Hello,

We provide lighting, radio relay and hose lifting at incident sites, and need a tethered octocopter drone that stays up for hours over one spot. We would take 30 a year.

It carries 100 kg, hung on a rod end with a 10 mm bore; loads reach up to 450 mm below that pin and must fit underneath while the aircraft stands on the ground. It hovers at 100 m in wind force 7, outdoors, from -20 to 50 °C, protected to IP53. The wheelbase is 3200 mm, as our landing pads are marked out for, and the blade tips must stay inside a 5.1 m circle.

Our ground unit and winch exist. The tether brings 1000 V DC and two optical fibres, weighs 0.2 kg per metre and ends in a plug for an M36 x 1.5 panel socket. A full-load hover may draw 44 kW, and for noise the rotors should then turn at no more than 2200 rpm. If ground power fails, the aircraft needs two minutes of full-load hover to come down under control. The stop button on our ground unit must stop all rotors, yet no single broken wire in that circuit may stop them all.

Between jobs it stands on its own feet in a trailer, inside a 2.3 m circle and no more than 1.25 m high. Our hoist limits it to 160 kg without tether and payload. Crews must be able to change a failed power supply unit in the field, from outside, with hand tools.

We understand that you have the usual workshop for this trade: welding, printing, sheet metal, machining and assembly, with regular suppliers for castings, mouldings, extrusions, composites, circuit boards, surface treatment and catalogue parts.

Regards

**Design reasoning**

**What has to stay in the air**

A 100 m tether weighs 20 kg. With 100 kg of payload and 150 kg allowed for the aircraft, the drive is sized for 270 kg, or 270 x 9.81 / 8 = 331 N a rotor. My own goal for the aircraft is 125 kg; the rest of the allowance is for growth. Wind needs reserve, so each motor must reach well beyond hover thrust for short periods.

**Eight discs on a 3.2 m circle**

Neighbouring rotor axes stand 3200 x sin 22.5° = 1225 mm apart. In one plane, the propellers could be about 1200 mm across. Ideal hover power falls in proportion to diameter: 24.8 kW for eight 1400 mm discs at 270 kg, 28.9 kW for 1200 mm. If the larger ones need 44 kW from the supply, the smaller need about 51 kW. So I take 1400 mm and set the pods alternately above and below the arms. The discs overlap by 175 mm in plan, in planes 273 mm apart.

The 5.1 m circle would allow 1900 mm, but those blades, 905 mm from their pivots, would reach past the arm's fold, 795 mm from the rotor. The 655 mm blades lie along the folded arm.

**Folding so that lift closes the joint**

The spread aircraft is 4.6 m across, so the arms must stow. Plug-in arms would put eight sets of power contacts in the crew's hands. An upward fold would put its latch in the path of lift: 552 N at peak x 0.795 m = 439 N m, or 5.5 kN on a latch 80 mm from its pivot.

I fold them downward, with the pivot 42 mm below the tube's axis. Lift then presses the upper faces together and pulls on the 10 mm pin with at least 439 / 0.0705 = 6.2 kN, or 40 MPa in double shear. The over-centre latch carries only the arm's weight, about 50 N m or 0.6 kN, and its link is set to between 1 and 2.4 kN. The sleeves are milled 7075, hard anodised.

The arms lie 950 mm above the ground and fold 805 mm from the centre. A folded pod's nose then hangs 950 - 42 - 795 - 88 = 25 mm off the ground. A fold more than 25 mm further in would put it on the floor.

**Arms and hub**

At peak thrust the outer root clamp sees 552 N x 1.31 m = 723 N m. A 50 x 45 mm tube has a section modulus of 4220 mm³, which gives 171 MPa. Aluminium tubes of that size would add 4.8 kg over the sixteen arm tubes, so I buy roll-wrapped carbon, cut and cross-drilled. Turned inserts back the arm tubes at root clamps, sleeves and pods. Eight struts make neighbouring arms share side loads.

The tubes lie between two 4 mm plates of 7075, 60 mm apart. Two clamps 117 mm apart hold each root, with up to 6.8 kN on the outer one. Carbon plates would be lighter, but 34 threads are cut straight into these.

**Rotor drive**

At 2200 rpm each rotor needs an estimated 21.6 N m. A direct-drive outrunner rated at 23.5 N m and 36 N m peak is meant to cover that without gears; with 8 % in hand on an estimate, its supplier must confirm the rating at 50 °C. Peak thrust is 331 x 36 / 21.6 = 552 N, 1.67 times hover.

The shaft runs in two 6003 bearings 46 mm apart. Force 7 wind bends it once a turn, by an estimated 54 N m. At its 15.6 mm relief that is 145 MPa, so it is 42CrMo4 with a 1 mm radius there. Fatigue at that notch has still to be worked out. The blades swing on 10 mm shoulder screws held between hub and strap.

**From 1000 V to the motors**

The converters are too tall for the hub and go in a box below it. Four 18 kW modules feed a 73.8 V bus; any three give 54 kW, enough for hover. Two 18S, 16 Ah packs float on the bus, take braking energy and land the aircraft if the tether fails.

Modules and packs slide in from the rear on to floating docks, each held by two screws from below. Two fans blow up through the tray and air leaves at the rear. An estimated 1.8 kW of loss in 380 m³/h warms it by about 15 K. All exposed 1000 V terminals lie in a separate milled inlet box.

Eight 35 mm² feeders and four 50 mm² pack leads rise through a trunk to two ring busbars. Each arm has a 180 A fuse in the hub and two 16 mm² wires inside its tube, which cross the fold 32 mm from its pin and lie in waves further in to give slack. Two enable loops pass through separate poles of the stop relay and arming switch. Opening both stops every rotor; one open loop stops none.

**Payload and feet**

The payload hangs on a rail bolted to two 10 mm uprights that run to the hub, so the tray carries none of it. Its pin is 532 mm above the ground. The tether eye sits beside it, 254 mm off centre: 196 N x 0.254 m = 50 N m, trimmed with under 8 N a rotor. Splayed carbon legs stand on skids 994 mm apart, with rubber sleeves round them.

**Making thirty a year**

Most pieces are laser-cut, folded, milled, turned or sawn, with no tooling beyond drill jigs. Cable trunk, wire guides and air plenum are printed in PA12, which suits their hollow shapes. The dome is vacuum-formed ASA with sloping walls. Only the pod shells are injection-moulded, at 240 of each a year; they need draft, screw wells and a lapped seam. Tubes, blades, motor sets, controllers, modules, packs, fans and connectors are bought.

**Building and servicing**

The box is wired open, then joined to the side frames. The hub floor, busbars and inner arms follow, then the top plate, outer arms, latches and avionics. Modules and packs slide in once the dome is on, and the propellers and load pin come last, after a powered test. Fans drop out from below with their guards.

**Check against the brief**

- Payload 100 kg: peak thrust of 450 kg against 270 kg supports it; to be tested. Rod end: met, a 10 mm pin across a 20 mm gap. Room below the pin: met, 532 mm against 450 mm.
- Hover at 100 m for hours in force 7: to be tested. Hover torque is 92 % of the motor's rating, and the wind moment on the shaft is an estimate.
- 44 kW: to be tested, too close to call at 15 °C and missed at 50 °C. At the expected 263 kg the bus takes an estimated 42.0 kW, and 1.8 kW of converter loss brings that to 43.8 kW. Thinner air at 50 °C makes it 43.8 x √(323/288) = 46.4 kW. Propellers of about 1480 mm, or 10 kg less weight, must make up the difference.
- 2200 rpm: to be tested, and missed at 50 °C: 2200 x √(263/270 x 323/288) = 2300 rpm. The larger propellers would cure that too.
- Wheelbase and tip circle: met, 3200 mm, and 4.6 m against 5.1 m.
- Tether socket, M36 x 1.5 with two fibres: met.
- Stowed size: met, 2.03 m across against 2.3 m and 1.07 m high against 1.25 m. The 25 mm under the noses needs a flat floor.
- 160 kg: expected 143 kg with cables, to be weighed. That misses my 125 kg goal; the aluminium hub plates are part of the reason.
- Two minutes without ground power: to be tested. The packs hold 2.13 kWh, nominally 175 s at the 43.7 kW of a 270 kg hover, less at that discharge rate and at the 4.1 V a cell they float at. The supplier's discharge curve must first show 120 s.
- Stop circuit: laid out with two loops for this, to be tested.
- IP53 and -20 to 50 °C: to be tested. The motor bells have open 18 x 5 mm vents, so the windings' sealing must be settled with their supplier.
- Field change of a supply unit: met, two screws and a plug.
- Thirty a year: the processes suit it; the shell moulds are not costed.

Other weak spots: the tube stresses rest on assumed laminate strength until the supplier's data is in, and the pod shells still have sharp inside corners to settle with the toolmaker.

design.py (build123d, millimetres) builds the pieces and their assembly, and ends with product, the parts list, where each made piece names the folder of its shop programs. Its other words: bodies: what moves as one, the first standing still; joins: how the copies of a body hold; joints: a tree, each at 0 in the pose drawn; stops: copies that meet at the end of a range; loops: pins that close a linkage; cables: drawn only; order: each copy with the way it comes from, and how far; show: about six seconds of the product at work; carries: the load of its use; yearly: how many are made in a year; spec: the ratings, loads, sizes and flows of such a product; drives: what moves each axis; tools: tool points with their payload; balances: it walks, flies, swims or balances. Part 1 of 5:

FILE: design.py
"""Tethered heavy-lift octocopter: 3200 mm wheelbase, 100 kg payload, four rotors above the arms and four below."""
import functools
import math
from collections import namedtuple

from build123d import *


def sin(degrees):
    return math.sin(math.radians(degrees))


def cos(degrees):
    return math.cos(math.radians(degrees))


def tan(degrees):
    return math.tan(math.radians(degrees))


X, Y, Z = Vector(1, 0, 0), Vector(0, 1, 0), Vector(0, 0, 1)
BOTH = (1, -1)
UP, DOWN = (Align.CENTER, Align.CENTER, Align.MIN), (Align.CENTER, Align.CENTER, Align.MAX)
PITCH = {3: 0.5, 4: 0.7, 5: 0.8, 6: 1, 8: 1.25, 10: 1.5, 12: 1.5, 16: 1.5}  # M12 and M16 fine, for the cable glands
CLEAR = {3: 3.4, 4: 4.5, 5: 5.5, 6: 6.6, 8: 9}
FITTED = {5: 5.1, 6: 6.1}  # holes for the bolts and pins that set a rotor upright about its arm

# ---- Airframe
WHEELBASE = 3200
ARM_COUNT = 8
ARM_STEP = 360 / ARM_COUNT
ARM_Z = 950  # arm axes above the ground
ROTOR_R = WHEELBASE / 2
PARKED = [37, 40, 100, 50, 99, 72, 84, 16]

# ---- Hub
HUB_R = 290  # to the flats where the arms leave
HUB_PLATE_T = 4
BAY_H = 60
HUB_TOP, HUB_BOTTOM = BAY_H / 2 + HUB_PLATE_T, -BAY_H / 2 - HUB_PLATE_T
HATCH = 125  # opening under the dome, to its flats
CLAMP_W, CLAMP_T, CLAMP_GAP, CLAMP_BOLT_Y = 74, 16, 0.5, 31
CLAMP_R = (165, HUB_R - CLAMP_T / 2)
SEAT_THREADS, ROOT_PIN = (13, 14), (6, 55)  # depth of thread from the split and from the plate; the pin that clocks the tube
PANEL_R, PANEL_T, PANEL_L = 279, 2, 150
POST = 12  # square spacer post
POST_R = PANEL_R - POST / 2
DOME_ROWS = [(188, 0), (186, 26), (125, 60)]  # to the flats, height
DOME_WALL, DOME_BRIM, DOME_BRIM_T, DOME_CORNER, DOME_EDGE = 2.5, 205, 2, 24, 6
DOME_SCREW = (198, (21, 63))  # from the centre, to each side of a flat's middle
GASKET_T, GASKET_GAP, GASKET_SPACER = 3, 2, 7  # closed-cell foam, squeezed by a third down to a spacer at each screw
TRUNK_D, TRUNK_SPIGOT, TRUNK_BORE, TRUNK_HOLE = 106, 98, 93, 98.6
TRUNK_FOOT, TRUNK_DAM = 120, 6  # the foot presses a gasket on the hood; the dam keeps water on the hub's floor out of the box

# ---- Busbars and avionics
BUS_OUT, BUS_IN, BUS_T, BUS_FEED_R = 84, 44, 6, 54
BUS_OPEN = (63, -6.5)  # radius and rear edge of the opening in the plus ring, through which the minus ring's screws are reached
FEED_ANGLES = {1: (3, 35, 72, 108, 145, 177), -1: (34, 57, 79, 101, 123, 146)}  # right pack, four modules, left pack: plus at the rear, minus at the front
RETURN_ANGLES = (-164, -16)  # the minus leads of the avionics board
INSULATOR_D, INSULATOR_H, INSULATOR_R, INSULATOR_INSERT = 16, 15, 73, 6.5
BUS_Z = {-1: -BAY_H / 2 + INSULATOR_H, 1: -BAY_H / 2 + 2 * INSULATOR_H + BUS_T}  # of each pole
MINUS_LUG_AT, FINGER_W = (98, -14), 16  # along and across each arm
FUSE_POST_AT, FUSE_POST_D, FUSE_POST_H, FUSE_POST_INSERT = (100, 9), 20, 40, 10
FUSE_PITCH, FUSE_TURN, FUSE_D, FUSE_L, FUSE_TAG = 42, 145, 17.7, 26, (12.7, 1.5)  # BS 88 bolt-down fuse, size LET
LUG_T, LUG_REACH, LUG_TUBE = 2, 24, 7.5
FEED_T, FEED_DROP, FEED_BARREL = 3, 20, 22  # angled lug: palm, stud to barrel, barrel length
FEED_W, FEED_SLEEVE = 14, 11.5  # palm and barrel for 35 mm2
LIMITER_D, LIMITER_L, LIMITER_DROP, LIMITER_END = 19, 30, 22, 44  # the fuse in each plus feeder: its body, stud to barrel, palm to the barrel's end
TAG_T, TAG_REACH, RETURN_TAG, LEAD_FUSE = 1, 12, (4.5, 12), (9, 26)  # ring terminals of the avionics board's two supplies
DAMPER_D, DAMPER_H, DAMPER_R = 15, 15, 139
DECK_R, DECK_T = 150, 3  # avionics tray
DECK_TOP = HUB_TOP + DAMPER_H + DECK_T
DECK_SLOT = (150, 20, 60)  # cable slots: length, width, from the centre
SUPPLY_SLOT, SUPPLY_SLOT_AT = (44, 24), (-105, 20)  # and its opposite
BOARD_L, BOARD_W, BOARD_T, BOARD_CORNER, BOARD_LIFT = 150, 88, 1.6, 3, 6
BOARD_HOLES = [(x * 70, y * 39) for x in BOTH for y in BOTH]
BOARD_INLET_Y = 11  # channel A at the left end, channel B opposite
ARM_SOCKETS = [(58, 1), (44, 1), (-44, 1), (-58, 1), (-58, -1), (-44, -1), (44, -1), (58, -1)]  # x, edge
CONTROLLER_SOCKETS = {"5 V A": 29, "CAN": 16, "throttles": 0, "5 V B": -29}  # x, on the rear edge
LINK_SOCKETS, BOX_SOCKETS = {"link 24 V": -14, "relay B": -1, "relay A": 19}, {"converter CAN": -27, "switch B": 7, "switch A": 27}  # on the front edge
CONTROLLER, CONTROLLER_AT, MAST_PORT_X = (92, 56, 22), (0, 108), -16
LINK, LINK_AT = (84, 50, 20), (0, -104)
UNIT_SCREW_X = 32
PUCK_D, PUCK_H, INNER_PUCK_AT = 64, 16, (110, 42)
MAST_ARM, MAST_R, MAST_D, MAST_L, MAST_STUD, MAST_FOOT = 3, 376, 10, 63, 8, 40
MAST_LEAD_AT, BOX_LEAD_AT = (240, -48), (50, -224)  # glands in the top and the bottom plate
GLANDS = {12: (15, 16.7, 22, 4), 16: (19, 21.2, 25, 8)}  # by thread: across flats, dome nut, height, cable

# ---- Arms
TUBE_D, TUBE_WALL = 50, 2.5  # roll-wrapped carbon tube
TUBE_START = 135
TUBE_SCATTER = 0.15  # the tube is so much over or under its size; every seat takes the largest
INSERT_D, INSERT_WALL, INSERT_L, INSERT_HOLES, INSERT_LEAD_IN = 44.6, 1.8, 88, (30, 58), 0.8  # bonded flush with the tube's end
ROOT_INSERT_L = HUB_R + 10 - TUBE_START  # backs both root clamps
HINGE_R = 805
COLLAR_W, COLLAR_WALL, COLLAR_EAR, COLLAR_SLIT, COLLAR_FILLET, COLLAR_LEAD_IN = 20, 4.5, 10, 3, 3.5, 0.5
COLLAR_SCREW_DROP, COLLAR_DROP = 10.5, 16.5  # below the bore
TONGUE_T, TONGUE_END = 8, 10
RING_R, RING_PIN_Y = 700, 52  # collars that carry the ring of struts
ROD_D, ROD_WALL = 25, 1.5  # struts, braces and cradle bars: roll-wrapped carbon tube
EYE_T, EYE_TIP, EYE_FLAT, EYE_SHOULDER, EYE_SPIGOT, EYE_BORE = 6, 11, 18, 24, 30, 17
GLUE_GAP, SLIP_GAP = TUBE_SCATTER + 0.2, TUBE_SCATTER + 0.1  # on the diameter
STRUT_SPAN = 2 * (RING_R * sin(ARM_STEP / 2) - RING_PIN_Y * cos(ARM_STEP / 2))
STRUT_R = RING_R * cos(ARM_STEP / 2) + RING_PIN_Y * sin(ARM_STEP / 2)

# ---- Folding joint: x from the mating faces outward, z from the tube's axis
SLEEVE_L, SLEEVE_R, SLEEVE_FLAT, SLEEVE_BORE, SLEEVE_FLOOR, SLEEVE_WAY, WAY_CHAMFER = 85, 28.5, 28, TUBE_D + GLUE_GAP, 6, 41, 1.5
PIVOT_Z, KNUCKLE_R, PIVOT_BORE, BUSH_D, BUSH_L = -42, 12, 10.02, 12, 7
FORK_W, FORK_GAP, KNUCKLE_W, FORK_ROOF, FORK_LEAD_IN = 30, 18.2, 16, -27.5, 1
RIB_FILLET, LUG_FILLET = 7.5, 5.5
PINCH_X, PINCH_Z, PINCH_FOOT, PINCH_SLIT, PINCH_SAW, PINCH_END = 71, -36.5, -43, 2, 63, 66
LUG_W, LUG_L, LUG_R, LUG_SLOT, LUG_SLOT_Z = 14, 34, 7.5, 7.2, 29.5
LEVER_PIVOT, LINK_PIVOT, CROSS_PIVOT = (-12, 37), (22, 38), (92, 36.5)  # closed, the link lies 3 degrees past centre
LATCH_PIN_D, LATCH_PIN_HEAD, CROSS_PIN_D = 6, (10, 2), 12
CLIP_T, CLIP_GROOVE = 0.7, 5  # DIN 6799 size 5
LEVER_W, LEVER_GAP, LEVER_TAIL, LEVER_EAR, LEVER_TOE = 22, 14.4, 126, 6.5, 13
LEVER_FOOT = math.sqrt(SLEEVE_R ** 2 - (LEVER_GAP / 2) ** 2) - LEVER_PIVOT[1]  # closed, it stands on the outer sleeve, right at the cross pin
LEVER_ROOF = LINK_PIVOT[1] + LUG_R + 1.5 - LEVER_PIVOT[1]  # clears the outer sleeve's lug
LEVER_RECESS, LEVER_UNDER = (100, 16, 11.5), 7.5  # start, width and roof of the room for a socket on the link's nut; the tail's underside
LEVER_BACK = [(LEVER_TAIL, 12), (108, 25), (98, 25), (90, 23), (52, 23), (38, 30), (3, 30), (-LEVER_EAR, 22)]
LINK_L, LINK_EYE, LINK_EYE_W = 80, 14, 7  # DIN 444 LB M6 x 80, between two nuts on the cross pin; the inner one, 50 to 120 degrees past touch, sets 1 to 2.4 kN
CATCH_X, CATCH_W, CATCH_T, CATCH_R = 54, 12, 0.5, 2  # holds the lever's tail with about 5 N
CATCH_LEG = [(5.9, -CATCH_T / 2), (2.2, -13), (4.2, -16)]  # root, waist and lead-in of a leg
GUIDE_D, GUIDE_NOSE, GUIDE_L, GUIDE_WALL, GUIDE_EYE = 40.6, (0.5, 10), 70, 1.6, (9, 14)  # leads the wires under the sleeve's bolts
TUNNEL, TUNNEL_Z = (28, 11), -10  # the wires cross the open joint 32 mm from its pin
GUIDE_ROOF = TUNNEL_Z + TUNNEL[1] / 2 + GUIDE_WALL
GUIDE_TONGUE, TIE_X, TIE, TIE_LOOP = (11, 16), 75, (4.8, 1.3), (22, 11.1)  # length and width of the tongue; the cable tie on it
FOLD = 90
LEVER_SWING, LINK_SWING = (-17.5, 31), 175.3  # while the arm folds

# ---- Pod: x outward from the rotor's axis, z from the tube's axis toward the propeller
POD_ROOT, POD_NOSE, POD_W, POD_TOP, POD_FOOT, POD_CHAMFER = -135, 70, 62, 32, -40, 12
POD_GRIP, POD_BORE, POD_WAY = 80, TUBE_D + SLIP_GAP, 35
POD_BAY, POD_FLOOR, POD_CORNER = (76, 52), -24, 7.5
POD_NOTCHES, POD_NOTCH_Z = [(-80, -54), (52, 65)], -32  # across the back, to each side of the cooling ribs
POD_POCKETS, POD_POCKET_Y, POD_POCKET_R = [(-92, -53, 20, 42), (52, 80, -22, 18)], 21, 5.5  # x and z, from and to, in each side under the shells
DRAIN_D, DRAIN_HEAD = 4, (8, 1.5)  # one in the cover, one in the body: the upper gets a blind plug, the lower a plug with a mesh
POD_CHANNEL = (-50, 36)  # start and width; open at the nose, where the phase plug is reached with the tub off
POD_SLIT, POD_SLIT_L, POD_PINCH_X, POD_PINCH_Z, POD_PINCH_SEAT = 4, 72, (-124, -88), -33, 12
FIN_SLOT, FIN_FIRST, FIN_PITCH, FIN_COUNT, FIN_DEPTH = 4.5, 6.5, 7.5, 5, 12  # to each side of the rotor's axis
MOTOR_SCREWS = [(x * 46, y * 23.5) for x in BOTH for y in BOTH]
MOTOR_SCREW_SEAT, COUNTERBORE = -28, 9.5
LEAD_GROOVE = (8, 4.5, -80)  # capacitor leads: width, depth, end
COVER_SEAM, COVER_WALL, COVER_PLAY, COVER_DRAFT, COVER_NOSE_W = 6, 2.5, 0.3, 1.2, 40
COVER_LIP, COVER_LIP_T, COVER_LIP_PLAY = 3, 1.1, 0.2  # the tub's lip laps inside the cover
COVER_ROWS = [(-28, 73, 74), (COVER_SEAM, 81, 83), (30, 80, 82), (46, 70, 73)]  # z, radius, nose
COVER_TAIL, COVER_FLANK = (-104, 35), [(34, -28), (82, 3)]  # x, y where the egg ends; y, z of the sloping flanks
COVER_BOX = [(COVER_SEAM, POD_ROOT - 1.5, -71, 37), (POD_TOP + 1, POD_ROOT, -71.5, 36.5), (60, -134, -72, 36), (66, -131, -74, 32)]  # z, x from, x to, half width
COVER_NOSE = [(-31, 60, 78, 12), (-15, 59, 83, 27), (COVER_SEAM - 2, 58, 88, 28), (COVER_SEAM + 2, 58, 88, 28), (25, 59, 87, 12)]
COVER_SCREWS = [(x, s * y) for x, y in ((-123.5, 24.5), (63.5, 24)) for s in BOTH]
SHELL_SCREWS, SHELL_SEAT, SHELL_PILOT = [(0, s * 69) for s in BOTH], 26, 2.7
WELL_D, WELL_WALL, WELL_FLOOR = 8, 2, 3
ESC, ESC_SCREWS, ESC_FOOT, PAD_T = (68, 46, 42), [(0, s * 12) for s in BOTH], 4, 0.5
PHASE_SOCKET, PHASE_PLUG, PHASE_Z = (28, 9, 8), (32, 13, 26), 9  # width, height, length; above the controller's sole
CAPACITOR, CAPACITOR_X, CAPACITOR_EAR = (40, 38, 26), -100, 25

# ---- Motor: 36 slots, 42 poles, 128 x 42 stator
BASE_D, BASE_T, BASE_SHOULDER, STATOR_BORE, BASE_WAY = 120, 8, 50, 44, 28.5
REGISTER_D, REGISTER_H, REGISTER_SEAT = 80, 1.2, 1.5  # centres the base on the pod
BEARING = (17, 35, 10)  # 6003
BEARING_Z = (36, 82)
BASE_TOP = BEARING_Z[1] + BEARING[2]
WAVE_H, CIRCLIP_T, CIRCLIP_GROOVE = 1.7, 1.5, 37  # DIN 472 35 x 1.5
PHASE_HOLES, PHASE_HOLE_D = [(52, y) for y in (-9, 0, 9)], 7
STATOR_D, STATOR_Z, STATOR_L, STATOR_SLOTS, STATOR_DOWEL, DOWEL_HOLE = 128, 51, 42, 36, (-25.5, 0), 3.1
TOOTH_W, TOOTH_ROOT, BACK_IRON, SPOKES = 4, 46, 2.5, 6
MOTOR_D, YOKE_BORE, YOKE_Z, MAGNET_T, POLES = 140, 135, (49, 100), 3, 42
YOKE_BAND, YOKE_BAND_DEPTH = (93, 95), 0.4  # the seam line under the bell
BELL_WEB, BELL_BOSS, BELL_TOP, BELL_SPIGOT, BELL_INSIDE = (103, 106), 52, 115, 6.5, 128
BELL_CHAMFER = 1  # inside the spigot's foot, clears the stator's tooth tips
VENT_R, VENT, VENT_COUNT = 58, (18, 5), 12
SHAFT_FLANGE, SHAFT_SHOULDER, SHAFT_SEAT, SHAFT_PILOT, HUB_SCREW_R = (44, 8), 22, 14, 12, 15.5
SHAFT_RELIEF_R, SHAFT_RELIEF_DEPTH = 1, 0.7  # under the shoulder, clears the 0.3 corner of the 6003's ring

# ---- Propeller, 55 x 20 inch
PROP_D = 1400
PIVOT_R, PROP_HUB_T, PROP_HUB_W, PROP_HUB_D, STRAP_T, STRAP_WAIST, WASHER_T = 45, 10, 30, 48, 8, 11, 2
BLADE_BOLT_L = 40  # its shoulder ends 1 mm inside the strap, so that the nut sets the blade's friction: 1.5 N m
ROOT_R, ROOT_T, ROOT_BORE = 15, 19, 10.05
BLADE_Z = BELL_TOP + PROP_HUB_T + WASHER_T + ROOT_T / 2
BLADE_L = PROP_D / 2 - PIVOT_R
BLADE_ROWS = [  # from the pivot, chord, thickness, pitch angle, share of the chord ahead of the axis, 0 oval to 1 aerofoil
    (0, 29, 17, 0, 0.5, 0), (26, 29, 16, 0, 0.5, 0), (55, 48, 13, 7, 0.43, 0.5), (90, 82, 11.5, 17, 0.35, 0.9),
    (135, 104, 11, 21, 0.32, 1), (200, 102, 10, 18, 0.32, 1), (300, 90, 8.5, 13, 0.33, 1), (400, 74, 7, 10, 0.34, 1),
    (500, 59, 5.5, 8.5, 0.33, 1), (590, 44, 4, 7.5, 0.28, 1), (632, 35, 3, 7, 0.18, 1), (BLADE_L, 24, 2, 7, 0, 1)]
CAMBER, TRAILING_EDGE = 0.04, 0.7
BLADE_FOLD = 125
CORD_D, CORD_X = 4, POD_ROOT - 12  # the elastic cord that ties the folded blades to the tube; in flight it is doubled round the tube

# ---- Landing frame
SKID_X, SKID_D, SKID_L, LEG_WALL, CAP_D, CAP_L, CAP_END, CAP_BORE = 497, 32, 990, 2, 47, 48, 8, 31
CUSHION_D, CUSHION_L, CUSHION_Y = 58, 80, 250  # the aircraft stands on these rubber sleeves; its tees clear the ground by 6 mm
SKID_Z = CUSHION_D / 2
LEG_D, LEG_Y, LEG_SPLAY = 35, 150, 18.5  # legs and skids: roll-wrapped carbon tube
LEG_SPAN = (ARM_Z + HUB_BOTTOM - SKID_Z) / cos(LEG_SPLAY)  # skid's axis to the hub's underside
FITTING_D, FITTING_GRIP, FITTING_SCREW, SPOT_FACE = 46, 55, 30, 10
TEE_FLOOR, LEG_L = 22, 885
SOCKET_FLOOR = LEG_SPAN - TEE_FLOOR - LEG_L
SOCKET_SCREWS = [(11, 0), (-11, 0), (0, 12), (0, -12)]
LEG_TOP_X = SKID_X - LEG_SPAN * sin(LEG_SPLAY)
LEG_PIN, ROD_PIN = 42, 35  # a collar's axis to the screw in its tongue
CROSSBAR_Z, SIDE_BAR_Z = 546, 495
CROSSBAR_S = (CROSSBAR_Z + LEG_PIN * sin(LEG_SPLAY) - SKID_Z) / cos(LEG_SPLAY)  # collars, along the leg
SIDE_BAR_S = (SIDE_BAR_Z - SKID_Z) / cos(LEG_SPLAY)
CROSSBAR_SPAN = 2 * (SKID_X - CROSSBAR_S * sin(LEG_SPLAY) - LEG_PIN * cos(LEG_SPLAY))
SIDE_BAR_X = SKID_X - SIDE_BAR_S * sin(LEG_SPLAY)
SIDE_BAR_SPAN = 2 * (LEG_Y - LEG_PIN)
BRACE_SPAN = math.hypot(STRUT_R - SIDE_BAR_X, ARM_Z - SIDE_BAR_Z) - 2 * ROD_PIN
SADDLE_H, SADDLE_W = 28, 24
RAIL, RAIL_W, RAIL_L, RAIL_X = 30, 20, 350, (-238, 0, 238)  # the middle one runs on under the uprights, and takes the payload straight to them
RAIL_WINDOW, RAIL_WINDOW_Y = 18, (-120, -90, -60, -30, 0, 30, 60, 120)  # lighten the outer rails
MOUNT_L, MOUNT_W, MOUNT_T, MOUNT_BOLTS = 112, 30, 20, (-46, 46)  # bolted from below
TETHER_EYE_Y = 90  # under the right-hand rail, so that the tether hangs beside the payload
CLEVIS_W, CLEVIS_GAP, CLEVIS_PIN_Z, CLEVIS_R = 39.5, 20, -42, 14  # for a ball lock pin 10 x 40 and a rod end ISO 12240-4 size 10

# ---- Converter box
TRAY_L, TRAY_W, TRAY_T = 516, 436, 4
TRAY_Z = CROSSBAR_Z + SADDLE_H + RAIL
BOX_Z = TRAY_Z + TRAY_T
BOX_X, BOX_Y, BOX_KNEE, BOX_TOP_X, BOX_H = 250, 200, 73, 184, 259
HOOD_T, END_T, BEND_R, FLANGE = 1.5, 2, 2, 20
HOOD_LINE = [(BOX_X - HOOD_T / 2, 0), (BOX_X - HOOD_T / 2, BOX_KNEE), (BOX_TOP_X, BOX_H - HOOD_T / 2)]
HOOD_SCREW_X, HOOD_SCREW_Z, HOOD_SCREW_Y = 110, 40, BOX_Y - 12
LEAD_Y, LEAD_LOW, LEAD_HIGH, LEAD_LOOP = 24, 34, 80, 325  # pack leads: to each side of the middle, above the tray, up the slope, outermost
LEAD_HOLE, LEAD_GLAND, LEAD_GLAND_HOLE, LEAD_GLAND_H = 30, 25, 25.2, 30  # the grommet of a plug below, a gland M25 above
SEAL_T, SEAL_W, SEAL_SQUEEZE = 4, 8, 1.4  # foam in the 4 mm gap between end panel and hood, squeezed by a quarter
UPRIGHT_D, UPRIGHT_X, UPRIGHT_Y = 10, (-140, 0, 140), BOX_Y + 10
UPRIGHT_L = ARM_Z + HUB_BOTTOM - BOX_Z - END_T
FOOT_SCREW_X, STAR_T = (-235, -165, -95, 95, 165, 235), 0.5  # a toothed washer under each screw of the box bites through the paint and earths the sheet
REAR_FOOT = 12  # a foot of the rear panel under each upright
CLINCH_HOLE = 5.4  # for a self-clinching nut M4
PANEL_HOLE, LAMP_HOLE = 20.3, 8.3
SERVICE_AT, SWITCH_AT, LAMP_AT, CHARGE_AT = [(-108, 126), (108, 126)], (185, 126), (-172, 126), [(-226, 48), (226, 48)]  # on the front panel
SPLITTER_AT, SPLITTER, SPLITTER_PITCH = (38, 129), (36, 116, 18), 100
ELBOW, ELBOW_TURN = (24, 22), 120  # the plug of the hub's lead: its outlet's height over the panel and its reach; the way it points

# ---- Modules and packs: each slides in through the rear panel along a rail, on to a floating dock, and is held by two screws from below
MODULE, MODULE_X, MODULE_FRONT, MODULE_PLAY = (62, 340, 200), (-102, -38, 38, 102), -67, 0.5
MODULE_INLET, MODULE_INLET_Y = (20, 10), 256  # its 1000 V socket looks down, behind the tray
MODULE_PLUG = (28, 50, 40, 26)  # diameter, and below the module its end and its outlet; the outlet's reach
PACK, PACK_X, PACK_FRONT, PACK_CORNER = (76, 400, 116), 188, -150, 8
PACK_PLAY, PACK_RIM, PACK_SOCKET = 1, 3, (14, 14)
PLUG_D, PLUG_GRIP, PLUG_END = 22.4, (262, 26), 280  # service plug: in the grommet; where its grip starts, and its diameter
RUNNER_W, RUNNER_T, RUNNER_Y, RUNNER_NOSE, RUNNER_SCREW_Y = 12, 6, (-64, 216), (18, 3), (-20, 145)  # guide rail; the nose's length and taper
RUNNER_PLAY, HOLD_SCREWS = (0.3, 0.5), [(16, -45), (-16, 175)]  # in the groove, to each side and above; from the rail's middle line
DOCK, DOCK_NOSE, DOCK_NOSE_Z, DOCK_SCREW_X = (40, 20, 60), (24, 14, 12), 30, 12  # takes the pack's charging and CAN contacts
POWER_DOCK, POWER_NOSE, POWER_DOCK_Z, POWER_DOCK_SCREW_X = (56, 44, 52), (30, 30, 20), 176, 22  # takes a module's output, CAN and fan supply
TERMINAL = (24, 25, 48)  # stands on a module's dock and takes both its feeders
NOSE_LEAD_IN, NOSE_MOUTH, NOSE_PLAY = 3, 1, 0.3  # a dock's nose finds its pocket from 4 mm off

# ---- Air way: up through two fans in the tray's front, through the modules and out at the rear; plenum and shroud wall it off from the packs
FAN, FAN_T, FAN_AT, FAN_PITCH, FAN_FLANGE, FAN_BORE, FAN_HUB, FAN_CORNER, FAN_STRUT = 120, 38, (76, -134), 105, 5, 115.6, 54, 6, 4.5
GUARD, GUARD_CORNER, GUARD_SCREW = (128, 146), 12, (40, 68)  # carries its fan, and drops out with it from below
GUARD_SLOT, GUARD_BAR, GUARD_RINGS = 8, 4, (33, 43, 53)
SHROUD_T, SHROUD_X, SHROUD_FOOT, SHROUD_H, SHROUD_SCREW_Y = 1, 136, 149.5, 203, (-40, 170)
PLENUM_X, PLENUM_WALL, PLENUM_ROOF, PLENUM_SCREW_Y = 139.5, 2, (46, 150), (-180, -90)  # the roof's height at the front and at the dock wall
DOCK_WALL, DOCK_WALL_Y, PLENUM_COLLAR, PLENUM_PLAY = 3, -70, 10, 0.3  # its collar laps over the shroud
WINDOW, WINDOW_Z, FAN_LEAD_AT = (54, 136), 76, (16, -112)
LANE_X = 144.5  # screws and leads between shroud and packs

# ---- Inlet box, under the tray: x to the right, y to the front, z down. All that is open at 1000 V lies in it
INLET, INLET_AT, INLET_WALL, INLET_CORNER, INLET_POCKET_R, LID_T, LID_SCREW = (208, 120, 50), (120, 75), 4, 4, 22, 4, 6.5
INLET_Z, TETHER_X, TETHER_HOLE, EARTH_X = 27, 54, 36.5, -16  # in the front wall, which is left bare under the earth lug
INLET_GLAND_X, INLET_SIGNAL_Y = (-74, -48, -22, 4), (30, 6)  # the modules' leads leave at the rear; fibre and CAN go up through the tray
INLET_SCREWS = [(-92, 30), (-92, -30), (90, 34), (28, -44)]
MONITOR, CONTACTOR, FUSE_BLOCK = (56, 22, 42), (56, 38, 42), (100, 56, 38)
INLET_UNITS = {"Insulation monitor": (MONITOR, (67, 11)), "Contactor": (CONTACTOR, (67, -29)), "Fuse block": (FUSE_BLOCK, (-35, -14))}
UNIT_WELL, UNIT_FOOT = 7, 4.5  # their screws, from each end; under each head, so that the tip stays clear of the tray
EARTH_LUG_T, EARTH_LUG_TUBE, EARTH_LUG_REACH = 1.7, 5.5, 18.25

# ---- Holes and features that many pieces share
Drilled = namedtuple("Drilled", "at along d depth thread reamed", defaults=(0, False))


def plain(at, along, d, depth):
    return Drilled(Vector(at), along, d, depth)


def reamed(at, along, d, depth):
    return Drilled(Vector(at), along, d, depth, reamed=True)


def tapped(at, along, m, thread):
    """A thread of that depth, drilled three pitches deeper."""
    return Drilled(Vector(at), along, m, thread + 3 * PITCH[m], thread)


def facing(at, out, x=None):
    """The place at a point whose z points out of the work."""
    return Plane(origin=at, z_dir=out, x_dir=x).location


def cut_holes(holes):
    drills = [(h, (h.d - PITCH[h.d]) if h.thread else h.d, h.depth) for h in holes] + [(h, h.d, h.thread) for h in holes if h.thread]
    add([Solid.make_cylinder(d / 2, depth, Plane(h.at, z_dir=h.along)) for h, d, depth in drills], mode=Mode.SUBTRACT)


def turned(outline):
    """The half section of a turned piece, from (radius, z) corners."""
    with BuildSketch(Plane.XZ) as half:
        Polygon(*outline, align=None)
    return half.sketch


def round_inside_corners(sketch, radius, where=lambda corner: True):
    """The sketch with a cutter's radius in each hollow corner of its outline."""
    face = sketch.face()
    rim = face.outer_wire()
    edges = rim.order_edges()
    turns = [(b @ 0, (a % 1).cross(b % 0).Z) for a, b in zip(edges, [*edges[1:], edges[0]])]
    sense = math.copysign(1, sum((e @ 0).cross(e @ 0.5).Z + (e @ 0.5).cross(e @ 1).Z for e in edges))
    hollow = [rim.vertices().sort_by_distance(corner)[0] for corner, turn in turns if turn * sense < -0.05 and where(corner)]
    return Sketch([face.fillet_2d(radius, hollow)])


def octagon(to_flats, corner):
    with BuildSketch() as outline:
        RegularPolygon(to_flats, 8, major_radius=False, rotation=ARM_STEP / 2)
        fillet(outline.vertices(), corner)
    return outline.sketch


def around(points, count=ARM_COUNT, start=0):
    """The points, repeated round the z axis."""
    return [Vector(p).rotate(Axis.Z, start + 360 / count * k) for k in range(count) for p in points]


def bent_strip(half_line, thickness, radius):
    """Section of a symmetric strip, bent along the middle line given for its right half."""
    with BuildSketch() as section:
        with BuildLine():
            FilletPolyline(*half_line, *[(-x, y) for x, y in reversed(half_line)], radius=radius + thickness / 2)
        trace(line_width=thickness)
    return section.sketch


def tube(d, wall, length, holes=()):
    """A length of tube along x from 0."""
    with BuildPart() as part:
        with BuildSketch(Plane.YZ):
            Circle(d / 2)
            Circle(d / 2 - wall, mode=Mode.SUBTRACT)
        extrude(amount=length)
        cut_holes(holes)
    return part.part


def flat_bar(length, width, height, holes):
    """A sawn bar, centred along x, that stands on z = 0."""
    with BuildPart() as part:
        Box(length, width, height, align=UP)
        cut_holes(holes)
    return part.part


def cross_hole(x, d, m, along=Y, fit=CLEAR):
    """The hole for a screw or pin through both walls of a tube that lies along x."""
    return plain(X * x - along * d / 2, along, fit[m], d)


# ---- Hub
ROOT_BOLTS = [(r, s * CLAMP_BOLT_Y) for r in CLAMP_R for s in BOTH]
DOME_SCREWS = around([(DOME_SCREW[0], s * y) for y in DOME_SCREW[1] for s in BOTH])
DAMPERS = around([(DAMPER_R, 0)], 4, 45)
LOWER_INSULATORS, UPPER_INSULATORS = around([(INSULATOR_R, 0)], 4), around([(INSULATOR_R, 0)], 4, ARM_STEP / 2)
FUSE_POSTS = around([FUSE_POST_AT], start=ARM_STEP / 2)
UPRIGHTS = [(x, s * UPRIGHT_Y) for s in (-1, 1) for x in UPRIGHT_X]
LEGS = [(sx, sy) for sx in BOTH for sy in BOTH]
LEG_SCREWS = [(sx * LEG_TOP_X + x, sy * LEG_Y + y) for sx, sy in LEGS for x, y in SOCKET_SCREWS]
MAST_LEAD = Vector(MAST_LEAD_AT).rotate(Axis.Z, ARM_STEP * (MAST_ARM + 0.5))
TOP_PLATE_HOLES = [tapped(p + Z * HUB_PLATE_T, -Z, 4, HUB_PLATE_T) for p in DOME_SCREWS] + [tapped(MAST_LEAD + Z * HUB_PLATE_T, -Z, 12, HUB_PLATE_T)]
BOTTOM_PLATE_HOLES = [tapped(BOX_LEAD_AT, Z, 12, HUB_PLATE_T)]


def hub_plate_outline():
    with BuildSketch() as plate:
        Polygon(*around([(HUB_R, -CLAMP_W / 2), (HUB_R, CLAMP_W / 2)], start=ARM_STEP / 2), align=None)
        with Locations(*around(ROOT_BOLTS, start=ARM_STEP / 2)):
            Circle(CLEAR[6] / 2, mode=Mode.SUBTRACT)
        with Locations(*around([(POST_R, 0)])):
            Circle(CLEAR[5] / 2, mode=Mode.SUBTRACT)
    return plate.sketch


def top_plate_blank():
    with BuildSketch() as plate:
        add(hub_plate_outline())
        add(octagon(HATCH, 20), mode=Mode.SUBTRACT)
        with Locations(*DAMPERS):
            Circle(CLEAR[4] / 2, mode=Mode.SUBTRACT)
    return plate.sketch


def make_top_plate():
    with BuildPart() as plate:
        extrude(top_plate_blank(), amount=HUB_PLATE_T)
        cut_holes(TOP_PLATE_HOLES)
    return plate.part


def bottom_plate_blank():
    with BuildSketch() as plate:
        add(hub_plate_outline())
        Circle(TRUNK_HOLE / 2, mode=Mode.SUBTRACT)
        with Locations(*LEG_SCREWS, *FUSE_POSTS):
            Circle(CLEAR[6] / 2, mode=Mode.SUBTRACT)
        with Locations(*UPRIGHTS, *LOWER_INSULATORS):
            Circle(CLEAR[5] / 2, mode=Mode.SUBTRACT)
    return plate.sketch


def make_bottom_plate():
    with BuildPart() as plate:
        extrude(bottom_plate_blank(), amount=HUB_PLATE_T)
        cut_holes(BOTTOM_PLATE_HOLES)
    return plate.part


ROOT_PIN_HOLE = plain(Z * BAY_H / 2, -Z, FITTED[ROOT_PIN[0]], BAY_H / 2)
ROOT_CLAMP_HOLES = [ROOT_PIN_HOLE, *[plain((0, s * CLAMP_BOLT_Y, BAY_H / 2), -Z, CLEAR[6], BAY_H / 2) for s in BOTH]]
ROOT_SEAT_HOLES = [ROOT_PIN_HOLE, *[tapped((0, s * CLAMP_BOLT_Y, z), along, 6, depth) for z, along, depth in zip((CLAMP_GAP / 2, BAY_H / 2), (Z, -Z), SEAT_THREADS) for s in BOTH]]


def root_clamp_section():
    with BuildSketch() as section:
        with Locations((0, CLAMP_GAP / 2)):
            Rectangle(CLAMP_W, (BAY_H - CLAMP_GAP) / 2, align=(Align.CENTER, Align.MIN))
        Circle(TUBE_D / 2, mode=Mode.SUBTRACT)
    return section.sketch


def root_half(holes):
    with BuildPart() as half:
        extrude(Plane.YZ * root_clamp_section(), amount=CLAMP_T / 2, both=True)
        cut_holes(holes)
    return half.part


def make_root_clamp():
    return root_half(ROOT_CLAMP_HOLES)


def make_root_seat():
    """The lower half: screwed to the bottom plate on the bench, it takes the root bolts from above."""
    return root_half(ROOT_SEAT_HOLES)


def make_side_panel():
    with BuildPart() as panel:
        with BuildSketch():
            RectangleRounded(PANEL_L, BAY_H - 0.4, 1)
            Circle(CLEAR[4] / 2, mode=Mode.SUBTRACT)
        extrude(amount=PANEL_T)
    return panel.part


POST_HOLES = [tapped(Z * s * BAY_H / 2, Z * -s, 5, 11) for s in BOTH] + [tapped(X * POST / 2, -X, 4, POST)]


def make_spacer_post():
    with BuildPart() as post:
        Box(POST, POST, BAY_H)
        cut_holes(POST_HOLES)
    return post.part


def dome_body(inset):
    """The faceted shell's outside, or what lies inset inside it."""
    with BuildPart() as body:
        for (to_flats, z), (dr, dz) in zip(DOME_ROWS, [(1, 0), (1, 0.55), (0.27, 1)]):
            with BuildSketch(Plane.XY.offset(z - dz * inset)):
                add(octagon(to_flats - dr * inset, DOME_CORNER))
        loft(ruled=True)
        level = [e for e in body.edges() if e.bounding_box().size.Z < 0.01 and e.center().Z > 1]
        fillet(level, DOME_EDGE + DOME_WALL - inset)
    return body.part


def brim_outline():
    with BuildSketch() as brim:
        add(octagon(DOME_BRIM, DOME_CORNER + 12))
        with Locations(*DOME_SCREWS):
            Circle(CLEAR[4] / 2, mode=Mode.SUBTRACT)
    return brim.sketch


def make_dome():
    with BuildPart() as dome:
        extrude(brim_outline(), amount=DOME_BRIM_T)
        add(dome_body(0))
        add(dome_body(DOME_WALL), mode=Mode.SUBTRACT)
    return dome.part


def make_dome_gasket():
    with BuildPart() as gasket:
        with BuildSketch():
            add(brim_outline())
            add(octagon(DOME_ROWS[0][0] - DOME_WALL, DOME_CORNER), mode=Mode.SUBTRACT)
            with Locations(*DOME_SCREWS):
                Circle(GASKET_SPACER / 2 + 0.1, mode=Mode.SUBTRACT)
        extrude(amount=GASKET_T)
    return gasket.part


TRUNK_H = ARM_Z + HUB_BOTTOM - BOX_Z - BOX_H


def make_cable_trunk():
    bore, spigot, out, foot = TRUNK_BORE / 2, TRUNK_SPIGOT / 2, TRUNK_D / 2, TRUNK_FOOT / 2
    low, high = -HUB_PLATE_T, TRUNK_H + HUB_PLATE_T + TRUNK_DAM
    with BuildPart() as trunk:
        revolve(turned([(bore, low), (spigot, low), (spigot, GASKET_GAP), (foot, GASKET_GAP), (foot, GASKET_GAP + 3), (out, GASKET_GAP + 6), (out, TRUNK_H),
                        (spigot, TRUNK_H), (spigot, high), (bore, high), (bore, TRUNK_H - 4), (out - 2.5, TRUNK_H - 8), (out - 2.5, 12), (bore, 8)]))
        chamfer(trunk.edges().group_by(Axis.Z)[0] + trunk.edges().group_by(Axis.Z)[-1], 0.6)
    return trunk.part


def make_trunk_gasket():
    return ring(TRUNK_HOLE, TRUNK_FOOT, GASKET_T)


def feed_points(angles, pole=1):
    return [Vector(BUS_FEED_R, 0).rotate(Axis.Z, pole * angle) for angle in angles]


FUSE_FOOT = Vector(FUSE_POST_AT) + X.rotate(Axis.Z, FUSE_TURN) * FUSE_PITCH
BOARD_FEED_TURN = 180 - ARM_STEP / 2
MINUS_HOLES = [tapped(p + Z * BUS_T, -Z, 6, BUS_T) for p in around([MINUS_LUG_AT], start=ARM_STEP / 2) + feed_points(FEED_ANGLES[-1], -1) + feed_points(RETURN_ANGLES)]
PLUS_HOLES = [tapped(p + Z * BUS_T, -Z, 6, BUS_T) for p in around([FUSE_FOOT], start=ARM_STEP / 2) + feed_points(FEED_ANGLES[1]) + around([(INSULATOR_R, 0)], 2, BOARD_FEED_TURN)]


def minus_blank():
    """A ring with a finger for each arm, which stands out from under the plus ring."""
    with BuildSketch() as ring:
        Circle(BUS_OUT)
        with PolarLocations(0, ARM_COUNT, ARM_STEP / 2), Locations((MINUS_LUG_AT[0] - FINGER_W, MINUS_LUG_AT[1])):
            SlotCenterToCenter(2 * FINGER_W, FINGER_W)
        Circle(BUS_IN, mode=Mode.SUBTRACT)
        with Locations(*LOWER_INSULATORS, *UPPER_INSULATORS):
            Circle(CLEAR[5] / 2, mode=Mode.SUBTRACT)
    return round_inside_corners(ring.sketch, 3)


def plus_blank():
    with BuildSketch() as opening:
        Circle(BUS_OPEN[0])
        with Locations((0, BUS_OPEN[1])):
            Rectangle(2 * BUS_OUT, BUS_OUT, align=(Align.CENTER, Align.MIN), mode=Mode.SUBTRACT)
        Circle(BUS_IN)
        fillet([corner for corner in opening.vertices() if abs(corner.Y - BUS_OPEN[1]) < 0.01], 3)
    with BuildSketch() as ring:
        Circle(BUS_OUT)
        add(opening.sketch, mode=Mode.SUBTRACT)
        with Locations(*UPPER_INSULATORS):
            Circle(CLEAR[5] / 2, mode=Mode.SUBTRACT)
    return ring.sketch


def busbar(blank, holes):
    with BuildPart() as bar:
        extrude(blank, amount=BUS_T)
        cut_holes(holes)
    return bar.part


def make_minus_busbar():
    return busbar(minus_blank(), MINUS_HOLES)


def make_plus_busbar():
    return busbar(plus_blank(), PLUS_HOLES)


UNIT_SCREWS = [(x + s * UNIT_SCREW_X, y) for x, y in (CONTROLLER_AT, LINK_AT) for s in BOTH]


def make_avionics_tray():
    with BuildPart() as tray:
        with BuildSketch():
            add(octagon(DECK_R, 20))
            with Locations((0, DECK_SLOT[2]), (0, -DECK_SLOT[2])):
                SlotOverall(*DECK_SLOT[:2], mode=Mode.SUBTRACT)
            with Locations(*around([SUPPLY_SLOT_AT], 2)):
                SlotOverall(*SUPPLY_SLOT, rotation=90, mode=Mode.SUBTRACT)
            for points, m in ((DAMPERS + UNIT_SCREWS, 4), (BOARD_HOLES, 3), ([INNER_PUCK_AT], 6)):
                with Locations(*points):
                    Circle(CLEAR[m] / 2, mode=Mode.SUBTRACT)
        extrude(amount=DECK_T)
    return tray.part


def make_avionics_board():
    with BuildPart() as board:
        with BuildSketch():
            RectangleRounded(BOARD_L, BOARD_W, BOARD_CORNER)
            with Locations(*BOARD_HOLES):
                Circle(1.6, mode=Mode.SUBTRACT)
        extrude(amount=BOARD_T)
    return board.part


def mast_half(way):
    """Outline of one end of the mast, from its stud's tip to its shoulder."""
    steps = [(2.3, -MAST_STUD), (3, 0.7 - MAST_STUD), (3, -2), (2.3, -2), (2.3, 0), (MAST_D / 2, 0)]
    return [(r, z if way < 0 else MAST_L - z) for r, z in steps]


def make_mast():
    with BuildPart() as mast:
        revolve(turned([(0, -MAST_STUD), *mast_half(-1), *reversed(mast_half(1)), (0, MAST_L + MAST_STUD)]))
    return mast.part


# ---- Tubes
INNER_TUBE_L = HINGE_R - SLEEVE_FLOOR - TUBE_START
OUTER_TUBE_L = ROTOR_R + POD_ROOT + POD_GRIP - HINGE_R - SLEEVE_FLOOR
SLEEVE_FITS = list(zip(INSERT_HOLES, (CLEAR, FITTED)))  # the second bolt clocks the sleeve while its glue sets
INNER_TUBE_HOLES = [cross_hole(INSERT_HOLES[0], TUBE_D, 6, Z, FITTED)] + [cross_hole(INNER_TUBE_L - x, TUBE_D, 5, Y, fit) for x, fit in SLEEVE_FITS]
OUTER_TUBE_HOLES = [cross_hole(x, TUBE_D, 5, Y, fit) for x, fit in (*SLEEVE_FITS, (OUTER_TUBE_L - INSERT_HOLES[1], FITTED))]
INSERT_CROSS_HOLES = [cross_hole(x, INSERT_D, 6) for x in INSERT_HOLES]
ROOT_INSERT_HOLES = [cross_hole(INSERT_HOLES[0], INSERT_D, 6, Z)]
LEG_HOLES = [cross_hole(FITTING_SCREW, LEG_D, 5, Z), cross_hole(LEG_L - FITTING_SCREW, LEG_D, 5)]
SKID_HOLES = [cross_hole(SKID_L / 2 + s * LEG_Y, SKID_D, 5) for s in BOTH]


def make_inner_tube():
    return tube(TUBE_D, TUBE_WALL, INNER_TUBE_L, INNER_TUBE_HOLES)


def make_outer_tube():
    return tube(TUBE_D, TUBE_WALL, OUTER_TUBE_L, OUTER_TUBE_HOLES)


def insert(length, holes):
    with BuildPart() as part:
        add(tube(INSERT_D, INSERT_WALL, length))
        chamfer(part.edges().filter_by(GeomType.CIRCLE).group_by(SortBy.RADIUS)[-1].sort_by(Axis.X)[-1], INSERT_LEAD_IN)
        cut_holes(holes)
    return part.part


def make_tube_insert():
    return insert(INSERT_L, INSERT_CROSS_HOLES)


def make_root_insert():
    return insert(ROOT_INSERT_L, ROOT_INSERT_HOLES)


def make_leg():
    return tube(LEG_D, LEG_WALL, LEG_L, LEG_HOLES)

def make_skid():
    return tube(SKID_D, LEG_WALL, SKID_L, SKID_HOLES)


def make_ring_strut():
    return tube(ROD_D, ROD_WALL, STRUT_SPAN - 2 * EYE_SHOULDER)


def make_brace():
    return tube(ROD_D, ROD_WALL, BRACE_SPAN - 2 * EYE_SHOULDER)


def make_crossbar():
    return tube(ROD_D, ROD_WALL, CROSSBAR_SPAN - 2 * EYE_SHOULDER)


def make_side_bar():
    return tube(ROD_D, ROD_WALL, SIDE_BAR_SPAN - 2 * EYE_SHOULDER)


EYE_SPIGOT_R = (ROD_D - 2 * ROD_WALL - GLUE_GAP) / 2
EYE_END = EYE_SHOULDER + EYE_SPIGOT
EYE_BORE_FLOOR = EYE_SHOULDER + 4
EYE_OUTLINE = [(0, -EYE_TIP), (ROD_D / 2 - 4, -EYE_TIP), (ROD_D / 2, 4 - EYE_TIP), (ROD_D / 2, EYE_SHOULDER), (EYE_SPIGOT_R, EYE_SHOULDER),
               (EYE_SPIGOT_R, EYE_END - 0.8), (EYE_SPIGOT_R - 0.8, EYE_END), (EYE_BORE / 2, EYE_END), (EYE_BORE / 2, EYE_BORE_FLOOR), (0, EYE_BORE_FLOOR)]


def make_eye_end():
    """Along z from the eye; the screw lies along y."""
    with BuildPart() as eye:
        revolve(turned(EYE_OUTLINE))
        with Locations(*[(0, s * (EYE_T + ROD_D) / 2, EYE_FLAT) for s in BOTH]):
            Box(2 * ROD_D, ROD_D, 2 * ROD_D, align=DOWN, mode=Mode.SUBTRACT)
        cut_holes([plain(Y * EYE_T / 2, -Y, CLEAR[6], EYE_T)])
    return eye.part


# ---- Slit collars: the tube lies along x, the ears point to -z
Collar = namedtuple("Collar", "bore arms holes")  # arms: y0, y1, z0, z1 of each tongue or post
TONGUE = (-EYE_T / 2 - TONGUE_T, -EYE_T / 2)


def tongue_collar(bore, pin):
    return Collar(bore, [(*TONGUE, 0, pin + TONGUE_END)], [tapped((0, TONGUE[1], pin), -Y, 6, TONGUE_T)])


ARM_COLLAR = Collar(TUBE_D, [(-RING_PIN_Y - TONGUE_END, RING_PIN_Y + TONGUE_END, *TONGUE)],
                    [tapped((0, s * RING_PIN_Y, TONGUE[1]), -Z, 6, TONGUE_T) for s in BOTH])
LEG_COLLAR, BRACE_COLLAR = tongue_collar(LEG_D, LEG_PIN), tongue_collar(ROD_D, ROD_PIN)
SADDLE = Collar(ROD_D, [(-SADDLE_W / 2, SADDLE_W / 2, 0, SADDLE_H)], [tapped(Z * SADDLE_H, -Z, 6, SADDLE_H - ROD_D / 2 + 1)])
MAST_COLLAR = Collar(TUBE_D, [(-COLLAR_EAR, COLLAR_EAR, 0, MAST_FOOT)], [tapped(Z * MAST_FOOT, -Z, 6, MAST_FOOT - TUBE_D / 2 + 1)])


def collar_outline(collar):
    with BuildSketch() as outline:
        Circle(collar.bore / 2 + COLLAR_WALL)
        for y0, y1, z0, z1 in [*collar.arms, (-COLLAR_EAR, COLLAR_EAR, -collar.bore / 2 - COLLAR_DROP, 0)]:
            with Locations((y0, z0)):
                RectangleRounded(y1 - y0, z1 - z0, 2, align=Align.MIN)
    return round_inside_corners(outline.sketch, COLLAR_FILLET)


def collar_screw(collar):
    return Vector(0, COLLAR_EAR, -collar.bore / 2 - COLLAR_SCREW_DROP)


def collar_holes(collar):
    at = collar_screw(collar)
    return [plain(at, -Y, CLEAR[5], COLLAR_EAR - 1), tapped(at - Y * 2 * COLLAR_EAR, Y, 5, COLLAR_EAR), *collar.holes]


def slit_collar(collar):
    with BuildPart() as part:
        with BuildSketch(Plane.YZ):
            add(collar_outline(collar))
            Circle(collar.bore / 2, mode=Mode.SUBTRACT)
            Rectangle(COLLAR_SLIT, 2 * collar.bore, align=(Align.CENTER, Align.MAX), mode=Mode.SUBTRACT)
        extrude(amount=COLLAR_W / 2, both=True)
        with Locations(*[facing(X * s * COLLAR_W / 2, X * s) for s in BOTH]):
            Cone(collar.bore / 2 - 1, collar.bore / 2 + COLLAR_LEAD_IN, 1 + COLLAR_LEAD_IN, align=DOWN, mode=Mode.SUBTRACT)
        cut_holes(collar_holes(collar))
    return part.part


def make_arm_collar():
    return slit_collar(ARM_COLLAR)


def make_leg_collar():
    return slit_collar(LEG_COLLAR)


def make_brace_collar():
    return slit_collar(BRACE_COLLAR)


def make_saddle():
    return slit_collar(SADDLE)


def make_mast_collar():
    return slit_collar(MAST_COLLAR)


# ---- Folding joint. way: -1 the inner sleeve, with the fork; 1 the outer one, with the knuckle
KNUCKLE_FOOT, KNUCKLE_TOP = PIVOT_Z - KNUCKLE_R, PIVOT_Z + KNUCKLE_R
SLEEVE_BOLT_X = [SLEEVE_FLOOR + x for x in INSERT_HOLES]
FORK_BACK = KNUCKLE_R + 0.05  # the knuckle's heel stops the fold here
PINCH_SAW_Z = -SLEEVE_BORE / 2 + 2 - PINCH_SAW / 2


def rib_width(way):
    return KNUCKLE_W if way > 0 else FORK_W


def latch_pivot(way):
    return LINK_PIVOT if way > 0 else LEVER_PIVOT


@functools.cache
def sleeve_section(way, lug):
    with BuildSketch() as section:
        Circle(SLEEVE_R)
        Rectangle(2 * SLEEVE_FLAT, 2 * SLEEVE_R, mode=Mode.INTERSECT)
        Rectangle(rib_width(way), -KNUCKLE_FOOT, align=(Align.CENTER, Align.MAX))
        if lug:
            Rectangle(LUG_W, latch_pivot(way)[1] + LUG_R + 0.5, align=(Align.CENTER, Align.MIN))
    ribbed = round_inside_corners(section.sketch, RIB_FILLET, lambda corner: corner.Y < 0)
    return round_inside_corners(ribbed, LUG_FILLET) if lug else ribbed


def tangent_point(centre, radius, point, side):
    """Where a line from the point touches the circle."""
    reach = Vector(point) - Vector(centre)
    return Vector(centre) + reach.normalized().rotate(Axis.Z, side * math.degrees(math.acos(radius / reach.length))) * radius


@functools.cache
def sleeve_side(way):
    """The outline in x and z, drawn as for the outer sleeve and turned over for the inner one."""
    pivot, pin = (0, PIVOT_Z), (abs(latch_pivot(way)[0]), latch_pivot(way)[1])
    heel, nose = KNUCKLE_R if way > 0 else 16, (-4, KNUCKLE_TOP)
    front, back = (max(pin[0] - 18, 0), SLEEVE_R), (max(pin[0] + 10, LUG_L - 4), SLEEVE_R)
    with BuildSketch() as side:
        Polygon((0, SLEEVE_R), (0, KNUCKLE_TOP), nose, tangent_point(pivot, KNUCKLE_R, nose, 1), (0, KNUCKLE_FOOT), (heel, KNUCKLE_FOOT), (heel + 20, -SLEEVE_R),
                (PINCH_X - 18, -SLEEVE_R), (PINCH_X - 8, PINCH_FOOT), (PINCH_X + 8, PINCH_FOOT), (SLEEVE_L, -SLEEVE_R - 3), (SLEEVE_L, SLEEVE_R), align=None)
        Polygon(front, back, tangent_point(pin, LUG_R, back, 1), tangent_point(pin, LUG_R, front, -1), align=None)
        with Locations(pivot):
            Circle(KNUCKLE_R)
        with Locations(pin):
            Circle(LUG_R)
    outline = round_inside_corners(side.sketch, LUG_FILLET, lambda corner: corner.X > 1)
    return outline if way > 0 else mirror(outline, Plane.YZ, mode=Mode.PRIVATE)


def fork_gap():
    with BuildSketch() as gap, Locations((0, FORK_ROOF)):
        RectangleRounded(FORK_GAP, 40, COLLAR_FILLET, align=(Align.CENTER, Align.MAX))
    return gap.sketch


def sleeve_holes(way):
    rib, pin = rib_width(way) / 2, latch_pivot(way)
    pinch = Vector(way * PINCH_X, rib, PINCH_Z)
    return [*[cross_hole(way * (SLEEVE_FLOOR + x), 2 * SLEEVE_FLAT, 5, -Y, fit) for x, fit in SLEEVE_FITS],
            reamed((0, rib, PIVOT_Z), -Y, BUSH_D if way > 0 else PIVOT_BORE, 2 * rib),
            reamed((pin[0], LUG_W / 2, pin[1]), -Y, LATCH_PIN_D, LUG_W),
            tapped(pinch, -Y, 5, 2 * rib), plain(pinch, -Y, CLEAR[5], rib - 1)]


def sleeve(way):
    with BuildPart() as part:
        extrude(Plane.YZ.offset(-way * KNUCKLE_R) * sleeve_section(way, True), amount=way * (KNUCKLE_R + LUG_L + 4))
        extrude(Plane.YZ.offset(way * (LUG_L + 4)) * sleeve_section(way, False), amount=way * (SLEEVE_L - LUG_L - 4))
        extrude(Plane.XZ * sleeve_side(way), amount=SLEEVE_R + 1, both=True, mode=Mode.INTERSECT)
        with Locations(facing(X * way * SLEEVE_L, X * way)):
            CounterSinkHole(SLEEVE_BORE / 2, SLEEVE_BORE / 2 + 0.6, SLEEVE_L - SLEEVE_FLOOR, 90)
        cut_holes([plain((0, 0, 0), X * way, SLEEVE_WAY, SLEEVE_FLOOR), *sleeve_holes(way)])
        with Locations(facing((0, 0, 0), X * -way)):  # the wires bend over this edge as the arm folds
            Cone(SLEEVE_WAY / 2 - 1, SLEEVE_WAY / 2 + WAY_CHAMFER, 1 + WAY_CHAMFER, align=DOWN, mode=Mode.SUBTRACT)
        with BuildSketch(Plane.XZ), Locations((way * (PINCH_END + 20), PINCH_SAW_Z)):
            SlotCenterToCenter(40, PINCH_SAW)
        extrude(amount=PINCH_SLIT / 2, both=True, mode=Mode.SUBTRACT)
        if way > 0:
            with Locations((LINK_PIVOT[0], 0, LUG_SLOT_Z)):
                Box(2 * LUG_L, LUG_SLOT, 20, align=UP, mode=Mode.SUBTRACT)
        else:
            extrude(Plane.YZ * fork_gap(), amount=FORK_BACK, both=True, mode=Mode.SUBTRACT)
            with BuildSketch(Plane.XY.offset(PIVOT_Z)), Locations((KNUCKLE_R, 0)):  # lead-in for the bushes' flanges
                RegularPolygon(FORK_GAP / 2 + FORK_LEAD_IN, 4)
            extrude(amount=KNUCKLE_R, both=True, mode=Mode.SUBTRACT)
            cut_holes([plain((-PINCH_X, FORK_W / 2, PINCH_Z), -Y, COUNTERBORE, (FORK_W - KNUCKLE_W) / 2)])
    return part.part


def make_inner_sleeve():
    return sleeve(-1)


def make_outer_sleeve():
    return sleeve(1)


def make_wire_guide():
    """Fills a sleeve's mouth and shields the wires from its bolts. They are tied to the outer guide's tongue and slide in the inner guide."""
    (start, nose), (reach, width), wall = GUIDE_NOSE, GUIDE_TONGUE, GUIDE_WALL
    with BuildPart() as guide:
        with Locations(facing(X * start, X)):
            Cylinder(GUIDE_D / 2, nose - start, align=UP)
        chamfer(guide.edges().sort_by(Axis.X)[-1], 0.6)
        cut_holes([plain(X * nose, -X, GUIDE_D - 2 * wall, nose - start - 2 * wall)])
        with BuildSketch(Plane.YZ.offset(start)), Locations((0, TUNNEL_Z)):
            SlotOverall(TUNNEL[0] + 2 * wall, TUNNEL[1] + 2 * wall)
        extrude(amount=GUIDE_L - start)
        with Locations(*[facing(X * x, Y) for x in SLEEVE_BOLT_X]):
            Cylinder(GUIDE_EYE[0] / 2, GUIDE_EYE[1])
        with BuildSketch(Plane.XZ), Locations((GUIDE_L, GUIDE_ROOF)):
            Polygon((0, -wall), (reach, -wall), (reach, 1.5), (reach - 2, 1.5), (reach - 2, 0), (0, 0), align=None)
        extrude(amount=width / 2, both=True)
        with BuildSketch(Plane.YZ), Locations((0, TUNNEL_Z)):
            SlotOverall(*TUNNEL)
        extrude(amount=GUIDE_L, mode=Mode.SUBTRACT)
        chamfer(guide.faces().sort_by(Axis.X)[0].inner_wires()[0].edges(), 1)
        cut_holes([cross_hole(x, GUIDE_D, 5) for x in SLEEVE_BOLT_X])
    return guide.part


LEVER_REACH = Vector(CROSS_PIVOT) - Vector(LEVER_PIVOT)
LEVER_HOLES = [reamed((0, LEVER_W / 2, 0), -Y, LATCH_PIN_D, LEVER_W), reamed((LEVER_REACH.X, LEVER_W / 2, LEVER_REACH.Y), -Y, CROSS_PIN_D, LEVER_W)]
CATCH_HOLE = tapped((CATCH_X, 0, LEVER_ROOF), Z, 3, 7)


def lever_side():
    heel, toe, ear, ear_r = (20, LEVER_ROOF), LEVER_REACH.X - LEVER_TOE, (LEVER_REACH.X + 12, LEVER_UNDER), LEVER_REACH.Y - LEVER_FOOT
    with BuildSketch() as side:
        Polygon(*LEVER_BACK, (-LEVER_EAR, 0), tangent_point((0, 0), LEVER_EAR, heel, -1), heel, (toe - 8, LEVER_ROOF), (toe, LEVER_FOOT), (LEVER_REACH.X, LEVER_FOOT),
                tangent_point(LEVER_REACH, ear_r, ear, -1), ear, (LEVER_TAIL, LEVER_UNDER), align=None)
        Circle(LEVER_EAR)
        with Locations(LEVER_REACH):
            Circle(ear_r)
    return round_inside_corners(side.sketch, COLLAR_FILLET)


def lever_channel():
    with BuildSketch() as channel, Locations((LEVER_REACH.X + 15, 0)):
        RectangleRounded(LEVER_REACH.X + 35, LEVER_GAP, COLLAR_FILLET, align=(Align.MAX, Align.CENTER))
    return channel.sketch


def lever_recess():
    start, width, _ = LEVER_RECESS
    with BuildSketch() as recess, Locations((start, 0)):
        RectangleRounded(LEVER_REACH.X + 15 - start, width, COLLAR_FILLET, align=(Align.MIN, Align.CENTER))
    return recess.sketch


def make_latch_lever():
    """Around its pivot, as it lies closed."""
    with BuildPart() as lever:
        extrude(Plane.XZ * lever_side(), amount=LEVER_W / 2, both=True)
        for outline, roof in ((lever_channel(), LEVER_ROOF), (lever_recess(), LEVER_RECESS[2])):
            extrude(Plane.XY.offset(roof) * outline, amount=LEVER_FOOT - roof - 1, mode=Mode.SUBTRACT)
        cut_holes([*LEVER_HOLES, CATCH_HOLE])
    return lever.part


def latch_pin_outline(grip):
    r, groove, (head, high) = LATCH_PIN_D / 2 - 0.02, -grip - 0.2, LATCH_PIN_HEAD
    end = groove - CLIP_T - 0.1
    return [(0, high), (head / 2 - 0.5, high), (head / 2, high - 0.5), (head / 2, 0), (r, 0), (r, groove), (CLIP_GROOVE / 2, groove),
            (CLIP_GROOVE / 2, end), (r, end), (r, end - 1.3), (r - 0.5, end - 1.8), (0, end - 1.8)]


def latch_pin(grip):
    with BuildPart() as pin:
        revolve(turned(latch_pin_outline(grip)))
    return pin.part


def make_lever_pin():
    return latch_pin(LEVER_W)


def make_link_pin():
    return latch_pin(LUG_W)


CROSS_PIN_R = CROSS_PIN_D / 2 - 0.02
CROSS_PIN_SEATS = [plain(X * -s * CROSS_PIN_D / 2, X * s, 12, 1.2) for s in BOTH]  # for the link's two nuts
CROSS_PIN_HOLE = plain(X * -CROSS_PIN_D / 2, X, 6.2, CROSS_PIN_D)
NUT_SEAT = CROSS_PIN_D / 2 - CROSS_PIN_SEATS[0].depth


def make_cross_pin():
    with BuildPart() as pin:
        Cylinder(CROSS_PIN_R, LEVER_W)
        chamfer(pin.edges().filter_by(GeomType.CIRCLE), 0.5)
        cut_holes([*CROSS_PIN_SEATS, CROSS_PIN_HOLE])
    return pin.part


def make_latch_catch():
    with BuildPart() as catch:
        extrude(Plane.YZ * bent_strip(CATCH_LEG[::-1], CATCH_T, CATCH_R), amount=CATCH_W / 2, both=True)
        cut_holes([plain((0, 0, 0), -Z, CLEAR[3], CATCH_T)])
    return catch.part


# ---- Pod
POD_BOLT_X = POD_ROOT + POD_GRIP - INSERT_HOLES[1]
CAPACITOR_SCREWS = [(CAPACITOR_X, s * CAPACITOR_EAR) for s in BOTH]
POD_TOP_HOLES = [tapped((x, y, POD_TOP), -Z, 4, 9) for x, y in COVER_SCREWS + CAPACITOR_SCREWS]
POD_FLOOR_HOLES = [tapped((x, y, POD_FLOOR), -Z, 4, 8) for x, y in ESC_SCREWS]
POD_MOTOR_HOLES = [plain((x, y, POD_TOP), -Z, CLEAR[5], POD_TOP - POD_FOOT) for x, y in MOTOR_SCREWS]
POD_DRAIN = plain((sum(POD_NOTCHES[1]) / 2, 0, POD_NOTCH_Z), Z, DRAIN_D, POD_FLOOR - POD_NOTCH_Z)
COVER_DRAIN = plain((CAPACITOR_X, 0, COVER_BOX[-1][0]), -Z, DRAIN_D, COVER_WALL)
POD_REGISTER, POD_BOLT_HOLE = plain(Z * POD_TOP, -Z, REGISTER_D + 0.1, REGISTER_SEAT), cross_hole(POD_BOLT_X, POD_W, 5, -Y, FITTED)
